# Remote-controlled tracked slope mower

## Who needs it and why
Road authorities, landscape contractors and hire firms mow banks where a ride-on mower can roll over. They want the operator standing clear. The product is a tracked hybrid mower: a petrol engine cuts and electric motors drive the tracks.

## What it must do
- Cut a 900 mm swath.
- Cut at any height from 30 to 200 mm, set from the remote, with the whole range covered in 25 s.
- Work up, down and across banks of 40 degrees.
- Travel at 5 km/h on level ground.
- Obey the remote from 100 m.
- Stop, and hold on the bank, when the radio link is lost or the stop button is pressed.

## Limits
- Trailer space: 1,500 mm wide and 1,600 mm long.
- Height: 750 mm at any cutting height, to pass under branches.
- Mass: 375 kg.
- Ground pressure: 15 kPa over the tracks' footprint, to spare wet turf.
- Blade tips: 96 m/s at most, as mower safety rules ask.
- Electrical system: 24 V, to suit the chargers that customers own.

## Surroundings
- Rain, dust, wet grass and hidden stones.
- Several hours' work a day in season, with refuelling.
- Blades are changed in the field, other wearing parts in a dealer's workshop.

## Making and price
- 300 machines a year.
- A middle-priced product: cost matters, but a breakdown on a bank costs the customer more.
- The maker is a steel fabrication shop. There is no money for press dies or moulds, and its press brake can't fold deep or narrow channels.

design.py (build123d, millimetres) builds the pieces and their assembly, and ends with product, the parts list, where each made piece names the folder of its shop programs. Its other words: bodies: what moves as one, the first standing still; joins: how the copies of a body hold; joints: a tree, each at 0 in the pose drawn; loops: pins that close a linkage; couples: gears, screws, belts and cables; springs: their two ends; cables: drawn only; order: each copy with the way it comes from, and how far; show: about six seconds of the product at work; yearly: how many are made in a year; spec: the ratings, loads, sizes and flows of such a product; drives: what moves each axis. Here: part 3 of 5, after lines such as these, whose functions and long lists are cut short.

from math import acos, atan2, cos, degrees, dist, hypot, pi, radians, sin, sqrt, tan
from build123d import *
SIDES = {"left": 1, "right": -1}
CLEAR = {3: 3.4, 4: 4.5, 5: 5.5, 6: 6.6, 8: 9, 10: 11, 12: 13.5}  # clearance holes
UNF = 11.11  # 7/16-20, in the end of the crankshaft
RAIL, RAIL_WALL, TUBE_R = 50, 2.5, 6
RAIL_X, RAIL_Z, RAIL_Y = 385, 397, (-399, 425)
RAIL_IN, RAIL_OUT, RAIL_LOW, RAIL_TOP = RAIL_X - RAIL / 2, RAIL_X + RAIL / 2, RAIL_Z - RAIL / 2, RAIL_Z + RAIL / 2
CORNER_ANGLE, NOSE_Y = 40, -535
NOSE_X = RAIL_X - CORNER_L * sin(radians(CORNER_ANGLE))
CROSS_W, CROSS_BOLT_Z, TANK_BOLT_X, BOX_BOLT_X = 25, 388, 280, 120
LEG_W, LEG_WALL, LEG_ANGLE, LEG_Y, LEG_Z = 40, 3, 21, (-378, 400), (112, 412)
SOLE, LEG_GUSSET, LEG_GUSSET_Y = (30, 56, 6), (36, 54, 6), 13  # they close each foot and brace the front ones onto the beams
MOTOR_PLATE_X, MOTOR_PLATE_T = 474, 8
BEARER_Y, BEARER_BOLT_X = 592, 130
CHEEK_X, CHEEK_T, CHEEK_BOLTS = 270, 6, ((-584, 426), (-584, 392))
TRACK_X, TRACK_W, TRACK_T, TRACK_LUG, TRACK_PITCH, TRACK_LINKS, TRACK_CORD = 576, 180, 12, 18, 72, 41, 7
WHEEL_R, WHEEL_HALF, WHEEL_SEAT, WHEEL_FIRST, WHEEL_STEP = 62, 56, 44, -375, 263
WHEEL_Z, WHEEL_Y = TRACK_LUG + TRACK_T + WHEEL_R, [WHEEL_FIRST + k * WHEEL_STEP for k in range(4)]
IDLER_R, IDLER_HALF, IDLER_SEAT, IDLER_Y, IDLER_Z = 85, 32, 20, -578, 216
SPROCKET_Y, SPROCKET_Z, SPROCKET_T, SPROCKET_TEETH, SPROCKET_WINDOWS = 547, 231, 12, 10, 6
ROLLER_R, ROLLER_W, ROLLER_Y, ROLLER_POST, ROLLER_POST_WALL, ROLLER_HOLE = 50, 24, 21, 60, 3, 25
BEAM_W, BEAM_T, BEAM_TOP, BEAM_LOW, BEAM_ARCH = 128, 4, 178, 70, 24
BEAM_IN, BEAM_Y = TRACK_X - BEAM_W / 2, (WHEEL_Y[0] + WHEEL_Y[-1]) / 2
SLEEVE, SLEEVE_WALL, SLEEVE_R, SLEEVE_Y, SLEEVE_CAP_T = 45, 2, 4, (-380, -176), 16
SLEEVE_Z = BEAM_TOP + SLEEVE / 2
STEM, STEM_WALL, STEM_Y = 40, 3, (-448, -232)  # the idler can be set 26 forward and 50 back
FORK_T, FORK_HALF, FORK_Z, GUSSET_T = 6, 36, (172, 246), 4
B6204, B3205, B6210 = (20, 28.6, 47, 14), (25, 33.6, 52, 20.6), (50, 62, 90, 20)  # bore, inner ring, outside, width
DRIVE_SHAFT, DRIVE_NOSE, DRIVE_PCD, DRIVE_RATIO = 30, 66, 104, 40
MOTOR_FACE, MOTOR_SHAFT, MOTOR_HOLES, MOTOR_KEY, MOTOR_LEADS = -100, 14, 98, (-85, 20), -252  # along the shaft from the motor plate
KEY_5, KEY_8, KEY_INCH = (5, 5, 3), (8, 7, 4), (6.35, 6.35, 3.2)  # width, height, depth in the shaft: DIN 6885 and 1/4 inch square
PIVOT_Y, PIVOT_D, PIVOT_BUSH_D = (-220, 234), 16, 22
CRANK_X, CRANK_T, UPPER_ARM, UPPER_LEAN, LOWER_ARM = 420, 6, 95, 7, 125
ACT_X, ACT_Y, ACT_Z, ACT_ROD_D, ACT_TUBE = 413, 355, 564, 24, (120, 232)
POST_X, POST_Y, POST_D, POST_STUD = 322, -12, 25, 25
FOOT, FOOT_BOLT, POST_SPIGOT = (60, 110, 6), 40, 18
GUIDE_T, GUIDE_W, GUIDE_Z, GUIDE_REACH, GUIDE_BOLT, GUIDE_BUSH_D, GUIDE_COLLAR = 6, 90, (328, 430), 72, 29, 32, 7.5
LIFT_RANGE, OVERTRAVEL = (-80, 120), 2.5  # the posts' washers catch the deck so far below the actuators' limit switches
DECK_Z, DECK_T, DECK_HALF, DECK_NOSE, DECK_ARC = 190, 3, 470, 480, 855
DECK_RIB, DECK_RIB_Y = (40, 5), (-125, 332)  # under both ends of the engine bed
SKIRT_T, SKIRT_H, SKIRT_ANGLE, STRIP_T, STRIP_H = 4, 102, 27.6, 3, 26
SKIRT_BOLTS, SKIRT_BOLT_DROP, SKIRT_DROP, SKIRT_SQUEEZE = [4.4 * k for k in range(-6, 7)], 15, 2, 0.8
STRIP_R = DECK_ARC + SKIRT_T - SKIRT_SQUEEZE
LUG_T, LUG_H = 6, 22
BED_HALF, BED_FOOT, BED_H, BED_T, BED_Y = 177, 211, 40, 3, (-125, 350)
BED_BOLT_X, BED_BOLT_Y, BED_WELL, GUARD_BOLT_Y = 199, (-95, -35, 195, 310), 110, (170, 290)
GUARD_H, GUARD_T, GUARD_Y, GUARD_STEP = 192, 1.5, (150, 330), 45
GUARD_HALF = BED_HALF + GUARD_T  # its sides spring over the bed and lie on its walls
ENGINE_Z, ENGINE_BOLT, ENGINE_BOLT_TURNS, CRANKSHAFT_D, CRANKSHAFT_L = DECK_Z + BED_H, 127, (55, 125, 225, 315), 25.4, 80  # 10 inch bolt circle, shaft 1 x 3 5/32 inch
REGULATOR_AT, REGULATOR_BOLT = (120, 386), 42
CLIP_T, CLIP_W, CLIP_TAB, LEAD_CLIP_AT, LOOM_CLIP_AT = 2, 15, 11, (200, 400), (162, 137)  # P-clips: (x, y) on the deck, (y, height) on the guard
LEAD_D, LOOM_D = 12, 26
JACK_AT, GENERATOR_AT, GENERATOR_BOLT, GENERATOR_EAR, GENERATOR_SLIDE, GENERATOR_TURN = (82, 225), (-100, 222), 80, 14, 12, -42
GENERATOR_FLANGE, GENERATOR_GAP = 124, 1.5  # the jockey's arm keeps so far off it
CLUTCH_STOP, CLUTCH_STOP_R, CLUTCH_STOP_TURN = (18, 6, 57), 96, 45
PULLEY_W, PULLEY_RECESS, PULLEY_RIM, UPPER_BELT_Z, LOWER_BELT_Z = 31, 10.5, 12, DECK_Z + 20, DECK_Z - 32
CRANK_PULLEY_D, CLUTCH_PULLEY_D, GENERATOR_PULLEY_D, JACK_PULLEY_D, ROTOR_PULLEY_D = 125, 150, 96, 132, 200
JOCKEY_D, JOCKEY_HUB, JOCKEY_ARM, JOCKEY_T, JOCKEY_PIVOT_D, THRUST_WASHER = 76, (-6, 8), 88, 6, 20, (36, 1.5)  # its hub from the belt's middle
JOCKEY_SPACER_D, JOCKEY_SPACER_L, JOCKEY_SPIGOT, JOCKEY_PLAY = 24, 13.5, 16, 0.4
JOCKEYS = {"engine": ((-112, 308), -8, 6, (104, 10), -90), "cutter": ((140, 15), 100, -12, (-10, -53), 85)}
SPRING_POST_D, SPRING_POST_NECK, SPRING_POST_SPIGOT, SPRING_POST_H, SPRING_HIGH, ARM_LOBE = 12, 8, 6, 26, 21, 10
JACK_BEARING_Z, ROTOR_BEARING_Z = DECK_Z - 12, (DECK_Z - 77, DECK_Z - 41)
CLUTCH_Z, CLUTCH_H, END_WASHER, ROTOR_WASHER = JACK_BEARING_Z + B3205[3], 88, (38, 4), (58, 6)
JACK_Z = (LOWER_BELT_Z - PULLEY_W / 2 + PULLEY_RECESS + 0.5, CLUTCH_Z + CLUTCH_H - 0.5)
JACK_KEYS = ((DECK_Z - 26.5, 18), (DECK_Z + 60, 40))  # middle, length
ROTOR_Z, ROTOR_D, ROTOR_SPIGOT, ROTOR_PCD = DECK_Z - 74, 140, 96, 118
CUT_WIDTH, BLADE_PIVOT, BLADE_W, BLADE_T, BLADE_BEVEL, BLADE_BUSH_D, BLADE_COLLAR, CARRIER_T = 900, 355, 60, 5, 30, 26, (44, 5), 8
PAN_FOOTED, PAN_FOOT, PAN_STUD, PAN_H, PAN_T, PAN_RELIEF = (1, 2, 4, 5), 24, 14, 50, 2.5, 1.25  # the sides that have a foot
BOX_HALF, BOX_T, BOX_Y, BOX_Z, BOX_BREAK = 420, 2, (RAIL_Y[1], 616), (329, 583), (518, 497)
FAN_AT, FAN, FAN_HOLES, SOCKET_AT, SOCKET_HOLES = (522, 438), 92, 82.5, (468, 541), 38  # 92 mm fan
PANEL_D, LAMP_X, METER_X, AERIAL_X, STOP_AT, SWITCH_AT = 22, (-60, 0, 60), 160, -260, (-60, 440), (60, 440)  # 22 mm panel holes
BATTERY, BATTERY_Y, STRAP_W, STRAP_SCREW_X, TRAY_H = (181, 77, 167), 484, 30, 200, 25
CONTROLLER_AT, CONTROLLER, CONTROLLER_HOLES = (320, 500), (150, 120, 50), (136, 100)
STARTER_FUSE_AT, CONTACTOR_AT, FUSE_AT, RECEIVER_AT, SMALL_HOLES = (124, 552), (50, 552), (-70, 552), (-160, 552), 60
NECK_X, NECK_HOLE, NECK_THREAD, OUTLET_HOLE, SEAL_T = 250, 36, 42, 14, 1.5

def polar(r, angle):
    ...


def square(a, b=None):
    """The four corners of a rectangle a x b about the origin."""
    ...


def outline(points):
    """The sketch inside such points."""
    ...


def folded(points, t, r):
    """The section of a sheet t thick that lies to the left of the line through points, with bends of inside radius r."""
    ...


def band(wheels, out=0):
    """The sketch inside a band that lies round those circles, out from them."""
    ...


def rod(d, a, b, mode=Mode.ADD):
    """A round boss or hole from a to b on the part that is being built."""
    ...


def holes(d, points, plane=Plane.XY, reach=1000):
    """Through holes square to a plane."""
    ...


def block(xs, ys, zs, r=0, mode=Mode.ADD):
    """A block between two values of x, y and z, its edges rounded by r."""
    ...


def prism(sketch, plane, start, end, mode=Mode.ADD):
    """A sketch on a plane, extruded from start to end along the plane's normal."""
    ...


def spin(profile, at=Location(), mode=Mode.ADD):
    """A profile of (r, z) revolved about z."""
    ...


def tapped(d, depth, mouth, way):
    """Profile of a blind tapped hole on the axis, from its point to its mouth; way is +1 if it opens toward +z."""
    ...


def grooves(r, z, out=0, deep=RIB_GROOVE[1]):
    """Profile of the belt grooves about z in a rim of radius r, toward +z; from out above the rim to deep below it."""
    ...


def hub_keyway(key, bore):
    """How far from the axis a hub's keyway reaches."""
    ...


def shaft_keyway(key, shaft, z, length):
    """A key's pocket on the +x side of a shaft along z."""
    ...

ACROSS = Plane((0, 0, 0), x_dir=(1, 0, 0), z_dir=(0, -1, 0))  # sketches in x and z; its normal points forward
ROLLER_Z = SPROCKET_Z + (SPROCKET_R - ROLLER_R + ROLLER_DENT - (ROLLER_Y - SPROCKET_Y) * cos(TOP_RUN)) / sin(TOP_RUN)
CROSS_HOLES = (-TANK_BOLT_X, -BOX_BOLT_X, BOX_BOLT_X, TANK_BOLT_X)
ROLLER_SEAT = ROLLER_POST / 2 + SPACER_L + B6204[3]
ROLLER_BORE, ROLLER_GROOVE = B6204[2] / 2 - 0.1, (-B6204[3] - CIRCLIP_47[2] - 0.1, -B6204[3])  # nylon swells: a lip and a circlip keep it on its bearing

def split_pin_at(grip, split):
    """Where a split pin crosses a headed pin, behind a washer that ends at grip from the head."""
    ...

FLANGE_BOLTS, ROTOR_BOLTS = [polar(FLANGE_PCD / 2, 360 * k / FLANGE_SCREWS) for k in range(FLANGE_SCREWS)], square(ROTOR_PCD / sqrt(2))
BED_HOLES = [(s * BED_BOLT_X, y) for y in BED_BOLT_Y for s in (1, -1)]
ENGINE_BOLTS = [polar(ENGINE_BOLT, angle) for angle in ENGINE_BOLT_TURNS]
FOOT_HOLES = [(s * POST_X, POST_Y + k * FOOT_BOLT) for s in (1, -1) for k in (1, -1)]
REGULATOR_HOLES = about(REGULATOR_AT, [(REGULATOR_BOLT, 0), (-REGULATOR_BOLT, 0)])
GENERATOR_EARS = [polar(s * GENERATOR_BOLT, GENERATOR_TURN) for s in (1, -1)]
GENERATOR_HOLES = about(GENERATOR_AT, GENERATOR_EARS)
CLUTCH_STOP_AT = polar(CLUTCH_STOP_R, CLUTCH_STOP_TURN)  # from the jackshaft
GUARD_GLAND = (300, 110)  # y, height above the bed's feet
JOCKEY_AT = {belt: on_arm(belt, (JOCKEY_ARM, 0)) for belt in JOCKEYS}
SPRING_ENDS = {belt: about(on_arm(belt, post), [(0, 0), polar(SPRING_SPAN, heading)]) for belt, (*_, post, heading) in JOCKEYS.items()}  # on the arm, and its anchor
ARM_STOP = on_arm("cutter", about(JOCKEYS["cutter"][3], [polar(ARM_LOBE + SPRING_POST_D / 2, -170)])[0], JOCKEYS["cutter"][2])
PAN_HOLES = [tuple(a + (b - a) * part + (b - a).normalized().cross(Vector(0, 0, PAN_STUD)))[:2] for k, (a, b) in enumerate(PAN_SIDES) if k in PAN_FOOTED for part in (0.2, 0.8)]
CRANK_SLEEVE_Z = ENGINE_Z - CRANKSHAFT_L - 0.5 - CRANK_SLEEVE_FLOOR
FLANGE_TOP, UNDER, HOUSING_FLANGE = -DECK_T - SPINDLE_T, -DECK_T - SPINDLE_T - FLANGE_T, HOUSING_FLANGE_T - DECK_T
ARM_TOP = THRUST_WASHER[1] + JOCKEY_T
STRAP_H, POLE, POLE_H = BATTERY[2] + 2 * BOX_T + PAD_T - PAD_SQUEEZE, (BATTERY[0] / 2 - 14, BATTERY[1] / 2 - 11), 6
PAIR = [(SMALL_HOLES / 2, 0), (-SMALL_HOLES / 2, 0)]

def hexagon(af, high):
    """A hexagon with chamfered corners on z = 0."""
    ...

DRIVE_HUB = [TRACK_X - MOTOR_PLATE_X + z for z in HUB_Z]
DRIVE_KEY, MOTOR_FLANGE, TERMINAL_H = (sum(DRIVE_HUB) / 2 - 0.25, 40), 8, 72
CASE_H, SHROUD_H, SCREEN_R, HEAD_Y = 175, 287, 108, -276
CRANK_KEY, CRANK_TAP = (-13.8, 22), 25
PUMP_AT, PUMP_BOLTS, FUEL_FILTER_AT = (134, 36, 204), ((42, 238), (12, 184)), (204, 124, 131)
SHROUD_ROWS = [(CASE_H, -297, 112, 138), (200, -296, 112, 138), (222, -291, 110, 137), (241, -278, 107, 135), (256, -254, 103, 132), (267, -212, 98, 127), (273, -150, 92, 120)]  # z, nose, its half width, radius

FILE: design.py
FILTER_ROWS = [(130, -262, -70, 42), (146, -272, -62, 51), (170, -276, -58, 54), (200, -272, -58, 53), (224, -255, -61, 50), (239, -222, -68, 44), (246, -185, -80, 34)]  # z, front, rear, half width
FILTER_X, SILENCER = 196, ((-188, -104), (-300, -140), (2, 142))
OIL_FOOT, OIL_TOP = Vector(128, 84, 70), Vector(168, 103, 258)


def make_engine_block():
    """Sump, crankcase, finned cylinder and head, carburettor."""
    with BuildPart() as part:
        spin([(0, 0), (116, 0), (122, 40), (128, 40), (128, 52), (120, 52), (120, CASE_H), (0, CASE_H)])
        for point in ENGINE_BOLTS:
            rod(32, (*point, 0), (*point, 52))
        block((-40, 80), (HEAD_Y, -90), (34, 146))
        for y in range(-196, -116, 10):
            block((-58, 98), (y, y + 3), (20, CASE_H - 8))
        for z in range(18, 160, 11):
            block((-68, 104), (HEAD_Y + 3, -204), (z, z + 4))
        block((-22, 104), (HEAD_Y, -204), (18, 154))
        for x in range(-14, 23, 9):  # the air ways and bolts of the head, and the baffles that lead air round it
            block((x - 2, x + 2), (HEAD_Y, -240), (18, 34), mode=Mode.SUBTRACT)
        for x, z in ((-39, 38), (42, 27), (79, 27), (-62, 54), (-56, 96)):
            rod(18, (x, HEAD_Y, z), (x, -240, z))
            with BuildSketch(ACROSS.offset(-HEAD_Y).shift_origin((x, HEAD_Y, z))):
                RegularPolygon(7, 6)
            extrude(amount=6)
        for baffle in ([(-76, CASE_H - 8), (-76, 26), (-60, 10), (-30, 10)], [(88, 4), (96, 4), (114, 22), (114, CASE_H - 8)]):
            prism(folded(baffle, 1.5, 3), ACROSS, 128, 268)
        rod(20, (-45, -262, 108), (-58, -292, 116))  # spark plug
        rod(34, (-30, -235, 80), (SILENCER[0][1], -235, 80))  # exhaust
        rod(38, (100, -222, 72), (186, -222, 72))  # carburettor, float bowl, shut-off solenoid and air elbow
        spin([(0, 6), (12, 6), (12, 12), (25, 16, "R", 5), (25, 44), (28, 44), (28, 52), (17, 54), (17, 96), (0, 96)], Pos(148, -222))
        rod(12, (170, -244, 84), (222, -244, 84))
        block((172, 216), (-240, -190), (52, FILTER_ROWS[0][0]), 0)
        rod(16, (110, 30, 22), (150, 30, 22))  # oil drain
        rod(30, OIL_FOOT - Vector(30, 20, 30), OIL_FOOT - Vector(0, 0, 14))
        rod(30, OIL_FOOT - Vector(0, 0, 22), OIL_FOOT)
        rod(64, (-142, 62, 60), (-142, 62, CASE_H - 5))  # starter and its solenoid
        rod(40, (-186, 30, 80), (-186, 30, 140))
        block((-186, -140), (24, 60), (95, 125))
        block((-140, -90), (30, 70), (135, 160))
        holes(35.08, [(0, 0)])
        for point in ENGINE_BOLTS:
            rod(10, (*point, 0), (*point, 26), Mode.SUBTRACT)  # M10
    return part.part


def make_rocker_cover():
    seat = ACROSS.offset(-HEAD_Y).shift_origin((42, HEAD_Y, 94))
    with BuildPart() as part:
        with BuildSketch(seat):
            RectangleRounded(126, 114, 12)
        extrude(amount=7)
        for rise, w, h in ((7, 112, 98), (30, 108, 92), (40, 94, 74)):
            with BuildSketch(seat.offset(rise)):
                RectangleRounded(w, h, 14)
        loft(ruled=True)
        with BuildSketch(seat.offset(7)):
            with Locations(*square(110, 98)):
                RegularPolygon(5.5, 6)
        extrude(amount=6)
    return part.part


def shroud_skin(inset):
    plans = [Pos(0, 0, z - inset) * outline([(-w + inset, y + inset, "R", 32), (w - inset, y + inset, "R", 32), (r - inset, y / 2, "R", 60), (r - inset, r - inset, "R", r - 8), (-r + inset, r - inset, "R", r - 8), (-r + inset, y / 2, "R", 60)])
             for z, y, w, r in SHROUD_ROWS]
    return Solid.make_loft([plan.face().outer_wire() for plan in plans])

def make_engine_shroud():
    with BuildPart() as part:
        add(shroud_skin(0))
        with BuildSketch(Plane.XY.offset(208)):  # the sunk panel and the flutes down the nose
            add(outline([(-57, -244, "R", 8), (57, -244, "R", 8), (64, -138, "R", 8), (-64, -138, "R", 8)]))
            with Locations((0, -282)):
                with GridLocations(19, 1, 7, 1):
                    Rectangle(3.5, 62)
        extrude(amount=80, mode=Mode.SUBTRACT)
        for s in (1, -1):  # the crease along each side
            block(sorted((s * 90, s * 150)), (-186, -86), (249, 252), mode=Mode.SUBTRACT)
        add(shroud_skin(4))
        spin([(0, 262), (126, 262), (122, 276), (116, 280), (116, SHROUD_H), (0, SHROUD_H)])
        spin([(0, CASE_H + 6), (34, CASE_H + 6), (34, 262, "R", 14), (0, 262)], Pos(104, 92))
        spin([(0, 0), (30, 0), (30, 14), (22, 22), (8, 22), (8, 30), (0, 30)], Pos(PUMP_AT) * Rot(0, 90, 0))  # fuel pump, on two bolts
        for point in PUMP_BOLTS:
            prism(band([(*PUMP_AT[1:], 16), (*point, 8.5)]), Plane.YZ, PUMP_AT[0] - 16, PUMP_AT[0] + 8)
            with BuildSketch(Plane.YZ.offset(PUMP_AT[0] + 8)):
                with Locations(point):
                    RegularPolygon(5.5, 6)
            extrude(amount=5)
        holes(2 * SCREEN_R - 8, [(0, 0)])
        block((-200, 200), (-320, 200), (0, CASE_H), mode=Mode.SUBTRACT)
    return part.part


def make_fan_screen():
    with BuildPart() as part:
        spin([(SCREEN_R - 3, 0), (SCREEN_R, 0), (SCREEN_R, 28, "R", 4), (0, 33), (0, 30), (SCREEN_R - 3, 25)], Pos(0, 0, SHROUD_H))
        with BuildSketch(Plane.XY.offset(SHROUD_H + 20)):
            for r in range(98, 24, -10):
                Circle(r + 3)
                Circle(r - 3, mode=Mode.SUBTRACT)
            with PolarLocations(0, 6, 15, 180):
                Rectangle(2 * SCREEN_R, 3.5, mode=Mode.SUBTRACT)
        extrude(amount=20, mode=Mode.SUBTRACT)
        with BuildSketch(Plane.XY.offset(SHROUD_H + 4)):
            with PolarLocations(SCREEN_R - 1.5, 60):
                Rectangle(5, 5.5)
        extrude(amount=17, mode=Mode.SUBTRACT)
    return part.part


def make_air_cleaner():
    plan = lambda z, front, rear, half, out=0: Pos(FILTER_X, 0, z) * outline([(-0.8 * half - out, front - out, "R", 0.6 * half), (0.6 * half + out, front - out, "R", 0.6 * half), (half + out, front + 70, "R", 40),
                                                                              (half + out, rear + out, "R", 0.6 * half), (-half - out, rear + out, "R", 0.6 * half)])
    with BuildPart() as part:
        loft([plan(*row) for row in FILTER_ROWS])
        extrude(plan(*FILTER_ROWS[2], 2.5), 6)  # the lid's seam
        for x in (-16, 0, 16):
            block((FILTER_X + x - 1.5, FILTER_X + x + 1.5), (-200, -95), (243.5, 250), mode=Mode.SUBTRACT)
        rod(50, (FILTER_X - 10, -246, 212), (FILTER_X - 10, -246, 260), Mode.SUBTRACT)
        spin([(0, 205), (19, 205), (16, 240, "R", 3), (0, 240)], Pos(FILTER_X - 10, -244))  # its knob
        block((FILTER_X - 14, FILTER_X - 6), (-260, -228), (236, 251), 2)
    return part.part


def make_silencer():
    (x0, x1), ys, zs = SILENCER
    with BuildPart() as part:
        block(*SILENCER, 18)
        prism(outline([(ys[0] - 4, zs[0] - 4, "R", 20), (ys[1] + 4, zs[0] - 4, "R", 20), (ys[1] + 4, zs[1] + 4, "R", 20), (ys[0] - 4, zs[1] + 4, "R", 20)]), Plane.YZ, (x0 + x1) / 2 - 1.5, (x0 + x1) / 2 + 1.5)
        rod(26, (x0 + 5, -175, 58), (x0 - 14, -175, 58))
        rod(21, (x0 + 20, -175, 58), (x0 - 14, -175, 58), Mode.SUBTRACT)
    return part.part


def make_silencer_guard():
    (x0, x1), (y0, y1), (z0, z1) = SILENCER
    out, front, low, top = x0 - 22, y0 - 16, z0 - 14, z1 + 14
    hoops = [[(x1, front, z), (out, front, z), (out, y1, z)] for z in range(z0 + 8, z1, 31)]
    hoops += [[(x, y1, top), (x, front + 2.5, top), (x, front + 2.5, low), (x, y1, low)] for x in range(x1 - 5, out + 10, -27)]
    hoops += [[(x1, y, top + 2.5), (out + 2.5, y, top + 2.5), (out + 2.5, y, low - 2.5), (x1, y, low - 2.5)] for y in range(y1 - 6, y0, -46)]
    with BuildPart() as part:
        for hoop in hoops:
            with BuildLine(mode=Mode.PRIVATE) as wire:
                FilletPolyline(*hoop, radius=14)
            with BuildSketch(Plane(hoop[0], z_dir=Vector(hoop[1]) - Vector(hoop[0]))):
                Circle(1.8)
            sweep(path=wire.line)
        for y in (y1 - 52, y1 - 98):
            rod(10, (x1 - 32, y, z1), (x1 - 32, y, top + 5))
    return part.part


OIL_AXIS = Location(Plane(OIL_TOP, z_dir=OIL_TOP - OIL_FOOT))


def make_oil_filler():
    with BuildPart() as part:
        rod(24, OIL_FOOT - (OIL_TOP - OIL_FOOT) * 0.05, OIL_TOP)
        block((100, 160), (50, 120), (40, OIL_FOOT.Z), mode=Mode.SUBTRACT)
    return part.part


def make_oil_cap():
    with BuildPart() as part:
        spin([(0, 0), (24, 0), (24, 18, "R", 4), (0, 19)], OIL_AXIS)
        with BuildSketch(Plane(OIL_AXIS).offset(4)):
            with PolarLocations(25, 14):
                Circle(2.5)
        extrude(amount=16, mode=Mode.SUBTRACT)
    return part.part


def make_fuel_filter():
    """Along z, in the hose from the tap to the pump."""
    with BuildPart() as part:
        spin([(6, -16), (13, -14, "R", 2), (14, 4), (16, 4), (16, 9), (13, 9), (12, 14, "R", 2), (6, 16)])
    return part.part


def make_crankshaft():
    """With its flywheel and fan; crank, rod and piston are left out"""
    with BuildPart() as part:
        spin([*tapped(UNF, CRANK_TAP, -CRANKSHAFT_L, -1), (CRANKSHAFT_D / 2, -CRANKSHAFT_L, "C", 1), (CRANKSHAFT_D / 2, -2), (17.5, -2), (17.5, CASE_H + 0.2), (98, CASE_H + 0.2), (98, 232), (20, 232), (20, 262), (0, 262)])
        with BuildSketch(Plane.XY.offset(232)):
            with PolarLocations(76, 16):
                Rectangle(40, 3, rotation=20)
        extrude(amount=42)
        shaft_keyway(KEY_INCH, CRANKSHAFT_D, CRANK_KEY[0] - CRANKSHAFT_L / 2, CRANK_KEY[1] + CRANKSHAFT_L)
    return part.part


# ---------------------------------------------------------------- Clutch, generator and electrics, bought

def make_clutch_rotor():
    """Pulley, armature and rotor, drawn engaged."""
    belt = UPPER_BELT_Z - CLUTCH_Z
    with BuildPart() as part:
        spin([(12.52, 0), (16.5, 0), (16.5, 7), (36, 7), (36, belt - PULLEY_W / 2), (CLUTCH_PULLEY_D / 2, belt - PULLEY_W / 2, "C", 1), *grooves(CLUTCH_PULLEY_D / 2, belt),
              (CLUTCH_PULLEY_D / 2, belt + PULLEY_W / 2), (40, belt + PULLEY_W / 2), (40, 36), (70, 36), (70, 60), (20, 60), (20, CLUTCH_H - 4), (23, CLUTCH_H - 4), (23, CLUTCH_H), (12.52, CLUTCH_H)])
        block((0, hub_keyway(KEY_8, B3205[0])), (-KEY_8[0] / 2, KEY_8[0] / 2), (0, CLUTCH_H), mode=Mode.SUBTRACT)
    return part.part


def make_clutch_field():
    with BuildPart() as part:
        spin([(20.03, 60.2), (62, 60.2), (62, CLUTCH_H - 4.2, "C", 3), (20.03, CLUTCH_H - 4.2)])
        prism(band([(*polar(CLUTCH_STOP_R / 2, CLUTCH_STOP_TURN), 22), (*CLUTCH_STOP_AT, 17)]), Plane.XY, 78, 82)
        with BuildSketch():  # the slot that takes its drag
            with Locations(CLUTCH_STOP_AT):
                Rectangle(CLUTCH_STOP[0] + 4, CLUTCH_STOP[1] + 0.4, rotation=CLUTCH_STOP_TURN)
        extrude(amount=CLUTCH_H, mode=Mode.SUBTRACT)
    return part.part


def make_jockey_pulley():
    low, high = JOCKEY_HUB[0] + 0.5, JOCKEY_HUB[1] - 0.5
    with BuildPart() as part:
        spin([(16, -PULLEY_W / 2), (JOCKEY_D / 2, -PULLEY_W / 2, "C", 1), (JOCKEY_D / 2, PULLEY_W / 2, "C", 1), (16, PULLEY_W / 2), (16, high), (12.2, high), (12.2, 5.2), (14.03, 5.2), (14.03, -3.2), (12.2, -3.2), (12.2, low), (16, low)])
    return part.part


def make_jockey_hub():
    with BuildPart() as part:
        spin([(5.05, JOCKEY_HUB[0]), (12, JOCKEY_HUB[0]), (12, -3), (14, -3), (14, 5), (12, 5), (12, JOCKEY_HUB[1]), (5.05, JOCKEY_HUB[1])])
    return part.part


def make_generator_case():
    with BuildPart() as part:
        prism(band([(0, 0, 60), (*GENERATOR_EARS[0], 13), (0, 0, 60), (*GENERATOR_EARS[1], 13)]), Plane.XY, 0, GENERATOR_EAR)
        holes(40, [(0, 0)])
        spin([(10.03, 0), (GENERATOR_FLANGE / 2, 0), (GENERATOR_FLANGE / 2, 14), (60, 16), (60, 122, "R", 12), (0, 122), (0, 111), (10.03, 111), (10.03, 100), (44, 100), (44, 20), (10.03, 20)])
        with BuildSketch(Plane.XY.offset(24)):
            with PolarLocations(62, 24):
                Rectangle(8, 4)
        extrude(amount=80)
        block((15, 40), (50, 76), (60, 86), 2)  # terminal box
        holes(CLEAR[8], GENERATOR_EARS)
    return part.part


def make_generator_rotor():
    belt = UPPER_BELT_Z - ENGINE_Z
    with BuildPart() as part:
        spin([(0, belt - PULLEY_W / 2), (GENERATOR_PULLEY_D / 2, belt - PULLEY_W / 2), *grooves(GENERATOR_PULLEY_D / 2, belt), (GENERATOR_PULLEY_D / 2, belt + PULLEY_W / 2), (10, belt + PULLEY_W / 2),
              (10, 20.2), (43, 20.2), (43, 99.8), (10, 99.8), (10, 110), (0, 110)])
    return part.part


def make_regulator():
    with BuildPart() as part:
        block((-30, 30), (-REGULATOR_BOLT - 9, REGULATOR_BOLT + 9), (0, 4))
        block((-30, 30), (-30, 30), (4, 18))
        with BuildSketch(Plane.XY.offset(18)):
            with GridLocations(8.2, 1, 8, 1):
                Rectangle(2.5, 60)
        extrude(amount=14)
        holes(CLEAR[6], [(0, s * REGULATOR_BOLT) for s in (1, -1)])
    return part.part


def make_battery():
    with BuildPart() as part:
        block((-BATTERY[0] / 2, BATTERY[0] / 2), (-BATTERY[1] / 2, BATTERY[1] / 2), (0, BATTERY[2]), 3)
        for s in (1, -1):
            rod(12, (s * POLE[0], POLE[1], BATTERY[2]), (s * POLE[0], POLE[1], BATTERY[2] + POLE_H))
            rod(5, (s * POLE[0], POLE[1], BATTERY[2] - 4), (s * POLE[0], POLE[1], BATTERY[2] + POLE_H), Mode.SUBTRACT)  # M5
    return part.part


def make_controller():
    """Two H-bridges in a plain case with a fan; six power studs stand along its rear edge."""
    w, d, h = CONTROLLER
    with BuildPart() as part:
        block((-w / 2, w / 2), (-d / 2, d / 2), (0, 3))
        block((-w / 2 + 14, w / 2 - 14), (-d / 2, d / 2), (3, h))
        block((-30, 30), (-48, 12), (h, h + 12))
        rod(56, (0, -18, h + 4), (0, -18, h + 12), Mode.SUBTRACT)
        rod(24, (0, -18, h + 4), (0, -18, h + 11))
        for x in range(-50, 51, 20):
            rod(8, (x, 46, h), (x, 46, h + 10))
        holes(CLEAR[4], square(*CONTROLLER_HOLES))
    return part.part


def make_module(w, d, h, studs=0):
    """A case on a foot with two screw holes, and studs on top."""
    with BuildPart() as part:
        block((-SMALL_HOLES / 2 - 6, SMALL_HOLES / 2 + 6), (-9, 9), (0, 3))
        block((-w / 2, w / 2), (-d / 2, d / 2), (0, h), 2)
        for s in (1, -1)[:studs]:
            rod(8, (s * 13, 0, h), (s * 13, 0, h + 10))
        holes(CLEAR[4], PAIR)
    return part.part


def make_fan():
    with BuildPart() as part:
        with BuildSketch():
            RectangleRounded(FAN, FAN, 4)
            Circle(FAN / 2 - 2, mode=Mode.SUBTRACT)
            Circle(17)
            with PolarLocations(30, 7):
                Rectangle(34, 4, rotation=25)
        extrude(amount=25)
        holes(CLEAR[4], square(FAN_HOLES))
    return part.part


def make_fan_grille():
    """Its louvres slope down and out, toward +x."""
    with BuildPart() as part:
        with BuildSketch():
            RectangleRounded(FAN + 4, FAN + 4, 5)
        extrude(amount=5)
        for x in range(-37, 30, 6):
            prism(outline([(x, 0), (x + 4, 0), (x + 9, 5), (x + 5, 5)]), ACROSS, -36, 36, Mode.SUBTRACT)
        holes(CLEAR[4], square(FAN_HOLES))
    return part.part


def make_charge_socket():
    with BuildPart() as part:
        prism(band([(0, 0, 14), (SOCKET_HOLES / 2, 0, 6), (0, 0, 14), (-SOCKET_HOLES / 2, 0, 6)]), Plane.XY, 0, 3)
        spin([(0, -24), (10, -24), (10, 3), (13, 3), (13, 11, "R", 2), (0, 11)])
        holes(CLEAR[4], [(s * SOCKET_HOLES / 2, 0) for s in (1, -1)])
    return part.part


def make_panel_unit(head, high, stalk=0):
    """A 22 mm lamp, meter, aerial or switch: bezel on z = 0, threaded barrel and terminals behind."""
    with BuildPart() as part:
        spin([(0, -38), (10, -38), (10, -16), (PANEL_D / 2, -16), (PANEL_D / 2, 0), (14.5, 0), (14.5, 3), (9, 3), (9, 3.5 + stalk), (head / 2, 3.5 + stalk), (head / 2, high, "R", 2), (0, high)])
    return part.part


def make_fuel_cap():
    """A float in the cage under it shuts its vent when petrol reaches it"""
    with BuildPart() as part:
        spin([(NECK_THREAD / 2, 17), (27, 17), (31, 21), (31, 27), (24, 31), (0, 32), (0, 7), (8, 7, "C", 1), (8, 27), (NECK_THREAD / 2, 27)])
        with BuildSketch(Plane.XY.offset(16)):
            with PolarLocations(32.5, 20):
                Circle(2.5)
        extrude(amount=16, mode=Mode.SUBTRACT)
    return part.part


def make_fuel_tap():
    """M10 into the tank, with a lever, a filter bowl and a hose tail; drawn open."""
    with BuildPart() as part:
        hexagon(17, 8)
        spin([(0, -12), (5, -12), (5, 8), (10, 8), (10, 24), (12, 24), (12, 42, "R", 4), (0, 42)])
        rod(8, (0, 0, 16), (0, -24, 16))
        block((-15, -9), (-3, 3), (12, 21), 1)
        block((-17, -14), (-3, 3), (12, 36), 1)
        rod(5, (0, 0, -12), (0, 0, 18), Mode.SUBTRACT)
        rod(4, (0, 0, 16), (0, -24, 16), Mode.SUBTRACT)
    return part.part


# ---------------------------------------------------------------- Where each copy stands, on which body, and the order of assembly

PLACES, BODIES, JOINS, ORDER, JOINTS, LOOPS, COUPLES, DRIVES, SPRINGS = {}, {"frame": []}, [], [], [], [], [], [], []
X, UP, DOWN, FRONT, REAR = (1, 0, 0), (0, 0, 1), (0, 0, -1), (0, -1, 0), (0, 1, 0)
SIDEWAYS, FLIP, FORWARD, BACKWARD = Location(Plane.YZ), Rot(180, 0, 0), Rot(90, 0, 0), Rot(-90, 0, 0)


def outward(s, x, y, z):
    """A place on one side, its z pointing away from the machine's middle."""
    return Pos(s * x, y, z) * Rot(0, 90 * s, 0)


def plate(s, x, t, y, z):
    """A plate drawn in y and z that reaches from x to x + t on one side."""
    return Pos(x if s > 0 else -x - t, y, z) * SIDEWAYS


def way(at, sign=1):
    return [round(sign * v, 4) + 0.0 for v in Plane(at).z_dir]


def put(name, at, body="frame"):
    PLACES.setdefault(name, []).append(at)
    BODIES.setdefault(body, []).append(f"{name}-{len(PLACES[name])}")
    return BODIES[body][-1]


def step(steps, copies, start=None, travel=60, then=None):
    """then: a second move on the way out."""
    moves = {"path": [[travel * v for v in start], list(then)]} if then else {"from": list(start), "travel": travel} if start else {}
    steps.append({"put": copies, **moves})
    return copies


def fit(steps, name, at, body="frame", start=UP, travel=60, then=None, **joins):
    """Puts one copy in, and joins it (weld=, press=, ...) to the copies named."""
    copy = put(name, at, body)
    step(steps, [copy], start if steps else None, travel, then)
    JOINS.extend([copy, other, kind] for kind, others in joins.items() for other in others)
    return copy


def aside(name, steps, start, travel, into=ORDER):
    """Puts in what has been built aside."""
    into += [{"group": name, "steps": steps}, {"put": ["@" + name], "from": list(start), "travel": travel}]


def fasten(steps, name, seats, body="frame", washers=(), nut=None, then=None):
    """Screws on seats that face one way; washers: (name, thickness) under the head; nut: the grip, if a locknut takes it.
    Bolts without a locknut or a lock washer go in with medium threadlocker, which isn't listed as a join"""
    size, length = name.split()[-1].split("x")
    rise = 0
    for washer, t in washers:
        step(steps, [put(washer, seat * Pos(0, 0, rise), body) for seat in seats], way(seats[0]), 8)
        rise += t
    screws = step(steps, [put(name, seat * Pos(0, 0, rise), body) for seat in seats], way(seats[0]), int(length) + 2)
    if nut:
        step(steps, [put("Locknut " + size, seat * Pos(0, 0, -nut) * FLIP, body) for seat in seats], way(seats[0], -1), int(length) - nut + 2, then)
    return screws


def bearing(steps, size, at, shaft_body, seat_body, start, **joins):
    rings = step(steps, [put(f"Inner ring {size}", at, shaft_body), put(f"Outer ring {size}", at, seat_body)], start, 70)
    JOINS.extend([ring, joins[key], "press"] for ring, key in zip(rings, ("shaft", "seat")) if key in joins)
    return rings


def hinge(name, on, moves, at, axis=X, **more):
    JOINTS.append({"name": name, "type": "hinge", "on": on, "moves": moves, "at": list(at), "axis": list(axis), **more})


def panel_unit(steps, name, at, wall, nut="Panel nut", body="frame", then=None):
    fit(steps, name, at, body, way(at), 40)
    fit(steps, nut, at * Pos(0, 0, -wall) * FLIP, body, way(at, -1), 38, then)


def p_clip(steps, d, at, bolt, wall):
    fit(steps, f"P-clip {d}", at, "deck", way(at * BACKWARD), 20)
    fasten(steps, bolt, [at * Pos(d / 2 + CLIP_TAB, CLIP_T, 0) * BACKWARD], "deck", nut=CLIP_T + wall)


WASHER_8, WASHER_10, LOCK_10, SHAFT_END = [("Washer M8", 1.6)], [("Washer M10", 2)], [("Wedge lock washer M10", 2)], [("End washer", END_WASHER[1])]

# The frame is MIG welded in a jig
nose = fit(ORDER, "Nose tube", Pos(NOSE_X, NOSE_Y, RAIL_Z) * Rot(0, 0, 90) * Rot(0, 180, 0))
rails, beams, motor_plates = {}, {}, {}
for s in SIDES.values():
    over = Rot(0, 90 - 90 * s, 0)
    corner = fit(ORDER, "Corner tube", Pos(s * NOSE_X, NOSE_Y, RAIL_Z) * Rot(0, 0, -s * CORNER_ANGLE) * over, weld=[nose])
    rails[s] = fit(ORDER, "Rail", Pos(s * RAIL_X, RAIL_Y[0], RAIL_Z) * over, weld=[corner])
    fit(ORDER, "Nose lug", plate(s, CHEEK_X - CHEEK_T, CHEEK_T, NOSE_Y - RAIL / 2, RAIL_Z), start=FRONT, weld=[nose])
    for k in (1, -1):
        fit(ORDER, "Long ferrule", outward(s, RAIL_IN, POST_Y + k * GUIDE_BOLT, RAIL_Z), start=(s, 0, 0), weld=[rails[s]])
cross = fit(ORDER, "Cross tube", Pos(0, RAIL_Y[1] - CROSS_W / 2, RAIL_Z), weld=rails.values())
for x in CROSS_HOLES:
    fit(ORDER, "Short ferrule", Pos(x, RAIL_Y[1], CROSS_BOLT_Z) * FORWARD, start=REAR, weld=[cross])
for side, s in SIDES.items():
    legs = [fit(ORDER, "Leg", Pos(s * RAIL_OUT, y, RAIL_TOP) * Rot(0, 0, 90 - 90 * s) * FORWARD * Rot(0, 0, LEG_ANGLE - 90), start=(s, 0, 0), weld=[rails[s]]) for y in LEG_Y]
    beam = []
    beams[s] = fit(beam, "Track beam", Pos(s * TRACK_X, BEAM_Y, BEAM_TOP) * Rot(0, 0, 90 - 90 * s))
    sleeve = fit(beam, "Tension sleeve", Pos(s * TRACK_X, SLEEVE_Y[0], SLEEVE_Z) * BACKWARD, weld=[beams[s]])
    fit(beam, "Sleeve cap", Pos(s * TRACK_X, SLEEVE_Y[1], SLEEVE_Z) * BACKWARD, weld=[sleeve])
    post = fit(beam, "Roller post", Pos(s * TRACK_X, ROLLER_Y, BEAM_TOP), weld=[beams[s]])
    fit(beam, "Roller axle", outward(s, TRACK_X, ROLLER_Y, ROLLER_Z), start=(s, 0, 0), travel=100, weld=[post])
    aside(side + " beam", beam, (s, 0, 0), 60)
    JOINS += [[beams[s], leg, "weld"] for leg in legs]
    for leg, y in zip(legs, LEG_Y):
        fit(ORDER, "Leg sole", Pos(s * BEAM_IN, y, LEG_Z[0]) * Rot(0, 0, 90 - 90 * s), start=DOWN, weld=[leg, beams[s]])
    fit(ORDER, "Leg gusset", Pos(s * BEAM_IN, LEG_Y[0] + LEG_GUSSET_Y, BEAM_TOP) * Rot(0, 0, 90 - 90 * s) * FORWARD, weld=[legs[0], beams[s]])
    motor_plates[s] = fit(ORDER, "Motor plate", plate(s, MOTOR_PLATE_X, MOTOR_PLATE_T, SPROCKET_Y, SPROCKET_Z), start=REAR, weld=[legs[1]])
    fit(ORDER, side.title() + " upright", Pos(s * ACT_X, ACT_Y, RAIL_TOP), weld=[rails[s]])  # all round, and the groove under its bend is filled
bearer = fit(ORDER, "Box bearer", Pos(0, BEARER_Y, BOX_Z[0] - CROSS_W / 2), weld=motor_plates.values())
for s in SIDES.values():
    fit(ORDER, "Short ferrule", Pos(s * BEARER_BOLT_X, BEARER_Y, BOX_Z[0] - CROSS_W), weld=[bearer])

# Undercarriage and travel drives
for side, s in SIDES.items():
    track, sprocket, idler = put("Track", Pos(s * TRACK_X, 0, 0)), side + " sprocket", side + " idler"
    runners = []

    def wheel_pack(steps, hub, rim, axle_name, body, at, seat):
        """Two bearings in a hub, round a fixed axle with a spacer pressed on each end; rim: the copy that the track lies on."""
        pin = fit(steps, axle_name, at, start=way(at), travel=130)
        for end in (at, at * FLIP):
            bearing(steps, 6204, end * Pos(0, 0, seat - B6204[3]), "frame", body, way(end), seat=hub)
            fit(steps, "Axle spacer", end * Pos(0, 0, seat), start=way(end), travel=20, press=[pin])
        hinge(body, "frame", body, at.position)
        runners.append((body, rim))

    fork = []
    arms = [fit(fork, "Left fork arm", Pos(s * TRACK_X, IDLER_Y, IDLER_Z))]
    arms.append(fit(fork, "Right fork arm", Pos(s * TRACK_X, IDLER_Y, IDLER_Z), weld=arms))
    fit(fork, "Fork gusset", Pos(s * TRACK_X, STEM_Y[0], FORK_Z[1]), weld=arms)
    stem = fit(fork, "Fork stem", Pos(s * TRACK_X, STEM_Y[0], SLEEVE_Z) * BACKWARD, start=REAR, weld=arms)
    fit(fork, "Stem plug", Pos(s * TRACK_X, STEM_Y[1], SLEEVE_Z) * BACKWARD, start=REAR, weld=[stem])
    aside(side + " fork", fork, FRONT, 160)
    tension = Pos(s * TRACK_X, 0, SLEEVE_Z) * BACKWARD
    fit(ORDER, "Thin nut M16", tension * Pos(0, 0, SLEEVE_Y[1] + SLEEVE_CAP_T), start=REAR, travel=20)
    fit(ORDER, "Bolt M16x100", tension * Pos(0, 0, STEM_Y[1] + FORK_T + 100), start=REAR, travel=92)
    at = outward(s, TRACK_X, IDLER_Y, IDLER_Z)
    hub = fit(wheel := [], "Idler hub", at, idler)
    wheel_pack(wheel, hub, fit(wheel, "Idler", at, idler, way(at), weld=[hub]), "Idler axle", idler, at, IDLER_SEAT)
    aside(idler, wheel, FRONT, 130)
    for end in (at, at * FLIP):
        fasten(ORDER, "Bolt M10x25", [end * Pos(0, 0, FORK_HALF + FORK_T)], washers=[("Wide washer M10", 2.5)])
    seats = [outward(s, TRACK_X, y, WHEEL_Z) for y in WHEEL_Y]
    for k, at in enumerate(seats, 1):
        hub = fit(wheel := [], "Road wheel", at, body := f"{side} road wheel {k}")
        wheel_pack(wheel, hub, hub, "Wheel axle", body, at, WHEEL_SEAT)
        aside(body, wheel, DOWN, 100)
    for over in (Location(), FLIP):
        fasten(ORDER, "Bolt M10x20", [seat * over * Pos(0, 0, BEAM_W / 2) for seat in seats], washers=WASHER_10)

    at = outward(s, TRACK_X, ROLLER_Y, ROLLER_Z)
    for which, end in (("outer", at), ("inner", at * FLIP)):
        body, roller = f"{side} {which} roller", []
        runners.append((body, fit(roller, "Carrier roller", end * Pos(0, 0, ROLLER_SEAT), body)))
        bearing(roller, 6204, end * Pos(0, 0, ROLLER_SEAT - B6204[3]), "frame", body, way(end, -1), seat=runners[-1][1])
        fit(roller, "Circlip 47", end * Pos(0, 0, ROLLER_SEAT + ROLLER_GROOVE[0] + 0.05), body, way(end, -1), 15)
        aside(body, roller, way(end), 30)
        fasten(ORDER, "Bolt M8x16", [end * Pos(0, 0, ROLLER_SEAT)], washers=[("Wide washer M8", 2)])
        hinge(body, "frame", body, (s * TRACK_X, ROLLER_Y, ROLLER_Z))

    at = outward(s, MOTOR_PLATE_X, SPROCKET_Y, SPROCKET_Z)
    stator, rotor = step(drive := [], [put("Motor stator", at * Rot(0, 0, 90 + 90 * s)), put("Motor rotor", at, side + " motor")])
    fit(drive, "Key 5x5x20", at * Pos(MOTOR_SHAFT / 2 - KEY_5[2], 0, MOTOR_KEY[0]), side + " motor", (0, 0, -s), 10)
    _, sun, shaft = step(drive, [put("Reducer housing", at), put("Reducer sun", at, side + " motor"), put("Reducer shaft", at, sprocket)], way(at), 40)
    fasten(drive, "Bolt M6x20", [at * Pos(*point, MOTOR_FACE - MOTOR_FLANGE) * FLIP for point in square(MOTOR_HOLES)])
    aside(side + " drive", drive, way(at, -1), 120)
    fasten(ORDER, "Bolt M10x25", [at * Pos(*point, MOTOR_PLATE_T) for point in square(DRIVE_PCD / sqrt(2))])
    fit(ORDER, "Key 8x7x40", at * Pos(DRIVE_SHAFT / 2 - KEY_8[2], 0, DRIVE_KEY[0]), sprocket, (0, 0, -s), 10)
    hub = fit(toothed := [], "Sprocket hub", outward(s, TRACK_X, SPROCKET_Y, SPROCKET_Z), sprocket)
    teeth = fit(toothed, "Sprocket", Pos(s * TRACK_X, SPROCKET_Y, SPROCKET_Z) * SIDEWAYS, sprocket, way(at), weld=[hub])
    aside(sprocket, toothed, way(at), 60)
    fasten(ORDER, "Bolt M10x20", [at * Pos(0, 0, DRIVE_HUB[1])], sprocket, SHAFT_END + LOCK_10)
    ORDER.append({"put": [track], "in_place": "wound"})
    hinge(sprocket, "frame", sprocket, (s * TRACK_X, SPROCKET_Y, SPROCKET_Z))
    hinge(side + " motor", "frame", side + " motor", (s * TRACK_X, SPROCKET_Y, SPROCKET_Z))
    COUPLES.append({"follows": side + " motor", "drive": sprocket, "ratio": DRIVE_RATIO, "between": [sun, shaft], "unit": True})
    COUPLES += [{"follows": body, "drive": sprocket, "between": [wheel, teeth], "belt": track} for body, wheel in runners]
    # 1.2 kW at 2,800 rpm through 40:1 gives 154 N m at 3 km/h; a 45 degree slope asks 146. On easy ground the controller weakens the field, for 5,600 rpm and 6 km/h.
    # It limits the armature to 83 A, and the acceleration at full field to 0.2 m/s2, at which the machine doesn't rear on that slope with its tank full and its deck raised
    DRIVES.append({"joint": sprocket, "by": [stator, rotor], "rated": 154, "peak": 210, "speed": 840, "brake": True})

# The deck is built on a bench
deck, ON_DECK, UNDER_DECK, ON_ARC = [], Pos(0, 0, DECK_Z), Pos(0, 0, DECK_Z - DECK_T), Pos(0, DECK_ARC - DECK_NOSE, DECK_Z)
top = fit(deck, "Deck top", ON_DECK, "deck")
fit(deck, "Spindle plate", ON_DECK, "deck", DOWN, weld=[top])  # stitch welds
fit(deck, "Front rim", ON_ARC, "deck", DOWN, weld=[top])
fit(deck, "Rear rim", Rot(0, 0, 180) * ON_ARC, "deck", DOWN, weld=[top])
for s in SIDES.values():
    fit(deck, "Side rim", Rot(0, 0, 90 - 90 * s) * Pos(DECK_HALF, 0, DECK_Z), "deck", DOWN, weld=[top])
    for y in PIVOT_Y:
        fit(deck, "Deck lug", plate(s, CRANK_X, LUG_T, y, DECK_Z), "deck", weld=[top])
for y in DECK_RIB_Y:
    fit(deck, "Deck rib", UNDER_DECK * Pos(0, y) * FORWARD, "deck", DOWN, weld=[top])  # stitch welds, and a fillet to the rim at each end
for point in (SPRING_ENDS["cutter"][1], ARM_STOP):
    fit(deck, "Spring post", UNDER_DECK * Pos(*point) * FLIP, "deck", DOWN, weld=[top])
for point in BED_HOLES:
    fit(deck, "Weld nut M8", UNDER_DECK * Pos(*point) * FLIP, "deck", DOWN, 10, weld=[top])
for point in PAN_HOLES:
    fit(deck, "Stud M6x16", ON_DECK * Pos(*point) * FLIP, "deck", travel=20, press=[top])
for s in SIDES.values():
    foot = fit(post := [], "Post foot", ON_DECK * Pos(s * POST_X, POST_Y), "deck")
    fit(post, "Guide post", ON_DECK * Pos(s * POST_X, POST_Y, FOOT[2]), "deck", weld=[foot])
    aside(f"post {s:+}", post, UP, 20, deck)
fasten(deck, "Bolt M8x20", [ON_DECK * Pos(*point, FOOT[2]) for point in FOOT_HOLES], "deck", nut=FOOT[2] + DECK_T)


def jockey(steps, belt, face, belt_z):
    """A sprung arm on a bush that is bolted to a face of the deck or the bed; its pulley hangs below it. Gives the pulley."""
    (pivot, heading, back, *_), arm, wheel = JOCKEYS[belt], belt + " jockey arm", belt + " jockey"
    seat, at = Pos(*pivot) * face, Pos(*JOCKEY_AT[belt], belt_z)
    lever = fit(welded := [], belt.title() + " jockey arm", Pos(*pivot, belt_z + JOCKEY_HUB[1] + JOCKEY_SPACER_L) * Rot(0, 0, heading), arm)
    fit(welded, "Jockey spacer", at * Pos(0, 0, JOCKEY_HUB[1]), arm, DOWN, weld=[lever])
    fit(welded, "Spring post", Pos(*SPRING_ENDS[belt][0]) * face * Pos(0, 0, ARM_TOP), arm, way(face), weld=[lever])
    fit(steps, "Thrust washer", seat, "deck", way(face), 10)
    aside(arm, welded, way(face), 40, steps)
    fit(steps, "Jockey bush", seat * Pos(0, 0, ARM_TOP + JOCKEY_PLAY), "deck", way(face), 15)
    fasten(steps, "Bolt M10x30", [seat * Pos(0, 0, -DECK_T) * FLIP], "deck", nut=DECK_T + ARM_TOP + JOCKEY_PLAY + 3)
    _, runner = step(steps, [put("Jockey hub", at, arm), put("Jockey pulley", at, wheel)], DOWN)
    fasten(steps, "Bolt M10x30", [at * Pos(0, 0, JOCKEY_HUB[0]) * FLIP], arm, LOCK_10)
    hinge(arm, "deck", arm, seat.position, UP, range=sorted((0, back)))
    hinge(wheel, arm, wheel, at.position, DOWN)
    return runner

def hook_spring(steps, belt, face):
    ends = [(Pos(*point) * face * Pos(0, 0, SPRING_HIGH)).position for point in SPRING_ENDS[belt]]
    spring = fit(steps, "Jockey spring", Location(Plane(ends[0], x_dir=UP, z_dir=ends[1] - ends[0])), "deck", way(face), 25)
    SPRINGS.append({"copy": spring, "from": [belt + " jockey arm", list(ends[0])], "to": ["deck", list(ends[1])]})


fit(deck, "Rotor stub", ON_DECK, "deck", DOWN)
fasten(deck, "Countersunk screw M8x16", [ON_DECK * Pos(*point, UNDER) * FLIP for point in FLANGE_BOLTS], "deck")
rotor_hub = fit(hub := [], "Rotor hub", ON_DECK, "cutter")
bearing(hub, 6210, Pos(0, 0, ROTOR_BEARING_Z[0]), "deck", "cutter", DOWN, seat=rotor_hub)
fit(hub, "Rotor spacer", Pos(0, 0, ROTOR_BEARING_Z[0] + B6210[3]), "deck")
bearing(hub, 6210, Pos(0, 0, ROTOR_BEARING_Z[1]), "deck", "cutter", UP, seat=rotor_hub)
aside("rotor hub", hub, DOWN, 65, deck)
fasten(deck, "Bolt M10x25", [Pos(0, 0, ROTOR_BEARING_Z[0]) * FLIP], "deck", [("Rotor washer", ROTOR_WASHER[1])] + LOCK_10)

JACK = Pos(*JACK_AT)
jackshaft = fit(jack := [], "Jackshaft", ON_DECK * JACK, "jackshaft")
bearing(jack, 3205, JACK * Pos(0, 0, JACK_BEARING_Z), "jackshaft", "deck", UP, shaft=jackshaft)
jack[-1]["travel"] = 115
fit(jack, "Jack housing", ON_DECK * JACK, "deck", DOWN)
fit(jack, "Circlip 52", JACK * Pos(0, 0, CLUTCH_Z + 0.03), "deck", travel=95)
for z, length in JACK_KEYS:
    fit(jack, f"Key 8x7x{length}", JACK * Pos(B3205[0] / 2 - KEY_8[2], 0, z), "jackshaft", X, 10)
aside("jackshaft", jack, UP, 60, deck)
fasten(deck, "Countersunk screw M8x16", [ON_DECK * JACK * Pos(*point, HOUSING_FLANGE) for point in FLANGE_BOLTS], "deck")
jack_pulley = fit(deck, "Jack pulley", JACK * Pos(0, 0, LOWER_BELT_Z), "jackshaft", DOWN)
fasten(deck, "Bolt M10x20", [JACK * Pos(0, 0, JACK_Z[0] - 0.5) * FLIP], "jackshaft", SHAFT_END)
cutter_jockey = jockey(deck, "cutter", UNDER_DECK * FLIP, LOWER_BELT_Z)
deck.append({"put": [put("Cutter belt", Pos(0, 0, LOWER_BELT_Z), "deck")], "in_place": "wound"})  # endless, slipped on from below with the jockey drawn back
hook_spring(deck, "cutter", UNDER_DECK * FLIP)
fit(deck, "Belt pan", UNDER_DECK, "deck", DOWN, 80)
step(deck, [put("Locknut M6", UNDER_DECK * Pos(*point, -PAN_T) * FLIP, "deck") for point in PAN_HOLES], DOWN, 14)

# The power unit is built on its bed, belt and all, and is lowered over the jackshaft; eight bolts from above free it for a new belt
ON_BED, GUARD_SEATS = Pos(0, 0, ENGINE_Z), {s: [outward(s, GUARD_HALF, y, DECK_Z + BED_H / 2) for y in GUARD_BOLT_Y] for s in SIDES.values()}
bed = fit(power := [], "Engine bed", ON_DECK, "deck")
fit(power, "Clutch stop", ON_BED * JACK * Pos(*CLUTCH_STOP_AT) * Rot(0, 0, CLUTCH_STOP_TURN) * FORWARD * Pos(0, 0, -CLUTCH_STOP[1] / 2), "deck", weld=[bed])
fit(power, "Spring post", ON_BED * Pos(*SPRING_ENDS["engine"][1]), "deck", weld=[bed])
for seat in GUARD_SEATS[1] + GUARD_SEATS[-1]:
    fit(power, "Clinch nut M6", seat * Pos(0, 0, BED_HALF - BED_T - GUARD_HALF) * FLIP, "deck", way(seat, -1), 10, press=[bed])
ENGINE_PARTS = ("Engine block", "Rocker cover", "Engine shroud", "Fan screen", "Air cleaner", "Silencer", "Silencer guard", "Oil filler", "Oil cap")
step(power, [put(name, ON_BED, "deck") for name in ENGINE_PARTS] + [put("Crankshaft", ON_BED, "crankshaft")], UP, 90)
fasten(power, "Bolt M10x20", [ON_BED * Pos(*point, -BED_T) * FLIP for point in ENGINE_BOLTS], "deck")
fit(power, "Key 6.35x22", ON_BED * Pos(CRANKSHAFT_D / 2 - KEY_INCH[2], 0, CRANK_KEY[0]), "crankshaft", X, 10)
crank_pulley = fit(power, "Crank pulley", Pos(0, 0, UPPER_BELT_Z), "crankshaft", DOWN, 90)
fit(power, "Crank sleeve", Pos(0, 0, CRANK_SLEEVE_Z), "crankshaft", DOWN, 65)
fasten(power, "Crank bolt UNFx25", [Pos(0, 0, CRANK_SLEEVE_Z) * FLIP], "crankshaft", [("Crank lock washer", 2.5)])
engine_jockey = jockey(power, "engine", ON_BED, UPPER_BELT_Z)
step(power, [put("Generator case", ON_BED * Pos(*GENERATOR_AT), "deck"), put("Generator rotor", ON_BED * Pos(*GENERATOR_AT), "generator")], UP, 60)
fasten(power, "Carriage bolt M8x30", [ON_BED * Pos(*point, -BED_T) * Rot(0, 0, GENERATOR_TURN) * FLIP for point in GENERATOR_HOLES], "deck", nut=BED_T + GENERATOR_EAR)
power.append({"put": [put("Engine belt", Pos(0, 0, UPPER_BELT_Z), "deck")], "in_place": "wound"})  # endless, laid round the pulleys from the open underside; it lies slack until the clutch is in
aside("power unit", power, UP, 110, deck)
fasten(deck, "Bolt M8x16", [ON_DECK * Pos(*point, BED_T) for point in BED_HOLES], "deck")
step(deck, [put("Clutch rotor", JACK * Pos(0, 0, CLUTCH_Z), "jackshaft"), put("Clutch field", JACK * Pos(0, 0, CLUTCH_Z), "deck")], UP, 100)
fasten(deck, "Bolt M10x20", [JACK * Pos(0, 0, CLUTCH_Z + CLUTCH_H)], "jackshaft", SHAFT_END + LOCK_10)
hook_spring(deck, "engine", ON_BED)
ON_GUARD = ON_DECK * Pos(0, 0, BED_T)
guard = fit(cover := [], "Generator guard", ON_GUARD, "deck")
for s in SIDES.values():
    panel_unit(cover, "Cable gland", ON_GUARD * outward(s, GUARD_HALF, *GUARD_GLAND), GUARD_T, "Gland nut", "deck")
p_clip(cover, LOOM_D, ON_GUARD * Location(Plane((-GUARD_HALF, *LOOM_CLIP_AT), x_dir=DOWN, z_dir=REAR)), "Bolt M6x12", GUARD_T)
aside("guard", cover, UP, 200, deck)
for seats in GUARD_SEATS.values():
    fasten(deck, "Bolt M6x10", seats, "deck")
fit(deck, "Fuel filter", ON_BED * Pos(FUEL_FILTER_AT) * BACKWARD, "deck")
fit(deck, "Regulator", ON_DECK * Pos(*REGULATOR_AT) * Rot(0, 0, 90), "deck")
fasten(deck, "Bolt M6x16", [ON_DECK * Pos(*point, 4) for point in REGULATOR_HOLES], "deck", nut=4 + DECK_T)
p_clip(deck, LEAD_D, ON_DECK * Pos(*LEAD_CLIP_AT) * SIDEWAYS, "Bolt M6x16", DECK_T)

fit(cutter := [], "Blade carrier", Pos(0, 0, ROTOR_Z), "cutter")
for k, s in enumerate(SIDES.values(), 1):
    at = Rot(0, 0, 90 - 90 * s) * Pos(BLADE_PIVOT, 0, ROTOR_Z - CARRIER_T - BLADE_T - 0.5)
    fit(cutter, "Blade", at, f"blade {k}", DOWN)
    fit(cutter, "Blade bush", at * FLIP, "cutter", DOWN)
    fasten(cutter, "Countersunk screw M12x35", [at * FLIP * Pos(0, 0, BLADE_COLLAR[1])], "cutter", nut=BLADE_COLLAR[1] + BLADE_T + 0.5 + CARRIER_T)
    hinge(f"blade {k}", "cutter", f"blade {k}", at.position, UP, holds_by="load")
aside("cutter", cutter, DOWN, 60, deck)
fasten(deck, "Bolt M10x25", [Pos(*point, ROTOR_Z - CARRIER_T) * FLIP for point in ROTOR_BOLTS], "cutter", LOCK_10)
fit(deck, "Skirt", ON_ARC, "deck", FRONT)
fit(deck, "Skirt strip", ON_ARC, "deck", FRONT)
for angle in SKIRT_BOLTS:
    fasten(deck, "Bolt M6x20", [ON_ARC * Rot(0, 0, angle) * Pos(0, -STRIP_R - STRIP_T, -SKIRT_BOLT_DROP) * FORWARD], "deck", nut=STRIP_R + STRIP_T - DECK_ARC + DECK_T + 0.02)
aside("deck", deck, DOWN, 600)

JOINTS.append({"name": "lift", "type": "slide", "on": "frame", "moves": "deck", "at": [POST_X, POST_Y, RAIL_Z], "axis": UP, "range": LIFT_RANGE,
               "holds_by": ["Actuator housing-1", "Actuator rod-1"]})  # both actuators hold it, through the tie bars, cranks and links
for name, point in (("crankshaft", (0, 0)), ("jackshaft", JACK_AT), ("generator", GENERATOR_AT), ("cutter", (0, 0))):
    hinge(name, "deck", name, (*point, DECK_Z), DOWN)
COUPLES += [{"follows": "jackshaft", "drive": "crankshaft", "between": ["Clutch rotor-1", crank_pulley], "belt": "Engine belt-1"},  # with the clutch engaged
            {"follows": "generator", "drive": "crankshaft", "between": ["Generator rotor-1", crank_pulley], "belt": "Engine belt-1"},
            {"follows": "cutter", "drive": "jackshaft", "between": [rotor_hub, jack_pulley], "belt": "Cutter belt-1"},
            {"follows": "engine jockey", "drive": "crankshaft", "between": [engine_jockey, crank_pulley], "belt": "Engine belt-1", "crossed": True},  # the jockeys run on the belts' backs
            {"follows": "cutter jockey", "drive": "jackshaft", "between": [cutter_jockey, jack_pulley], "belt": "Cutter belt-1", "crossed": True}]
# 3,600 rpm at the engine is 1,980 rpm at the cutter and 93 m/s at its tips; 36 N m is 13.6 kW net of the 22 hp claimed: 1.7 kW a rib, and a pull of 580 N in the first belt and 660 N in the second
DRIVES.append({"joint": "crankshaft", "by": ["Engine block-1", "Crankshaft-1"], "rated": 36, "peak": 42, "speed": 21600})


def pinned(at, washer, grip, split, body):
    """A washer and a split pin behind a headed pin."""
    fit(ORDER, washer, at * Pos(0, 0, -grip + 0.1), body, way(at, -1), 14)
    fit(ORDER, "Split pin {}x{}".format(*split), at * Pos(0, 0, split_pin_at(grip, split[0])), body, UP, split[1] + 4)
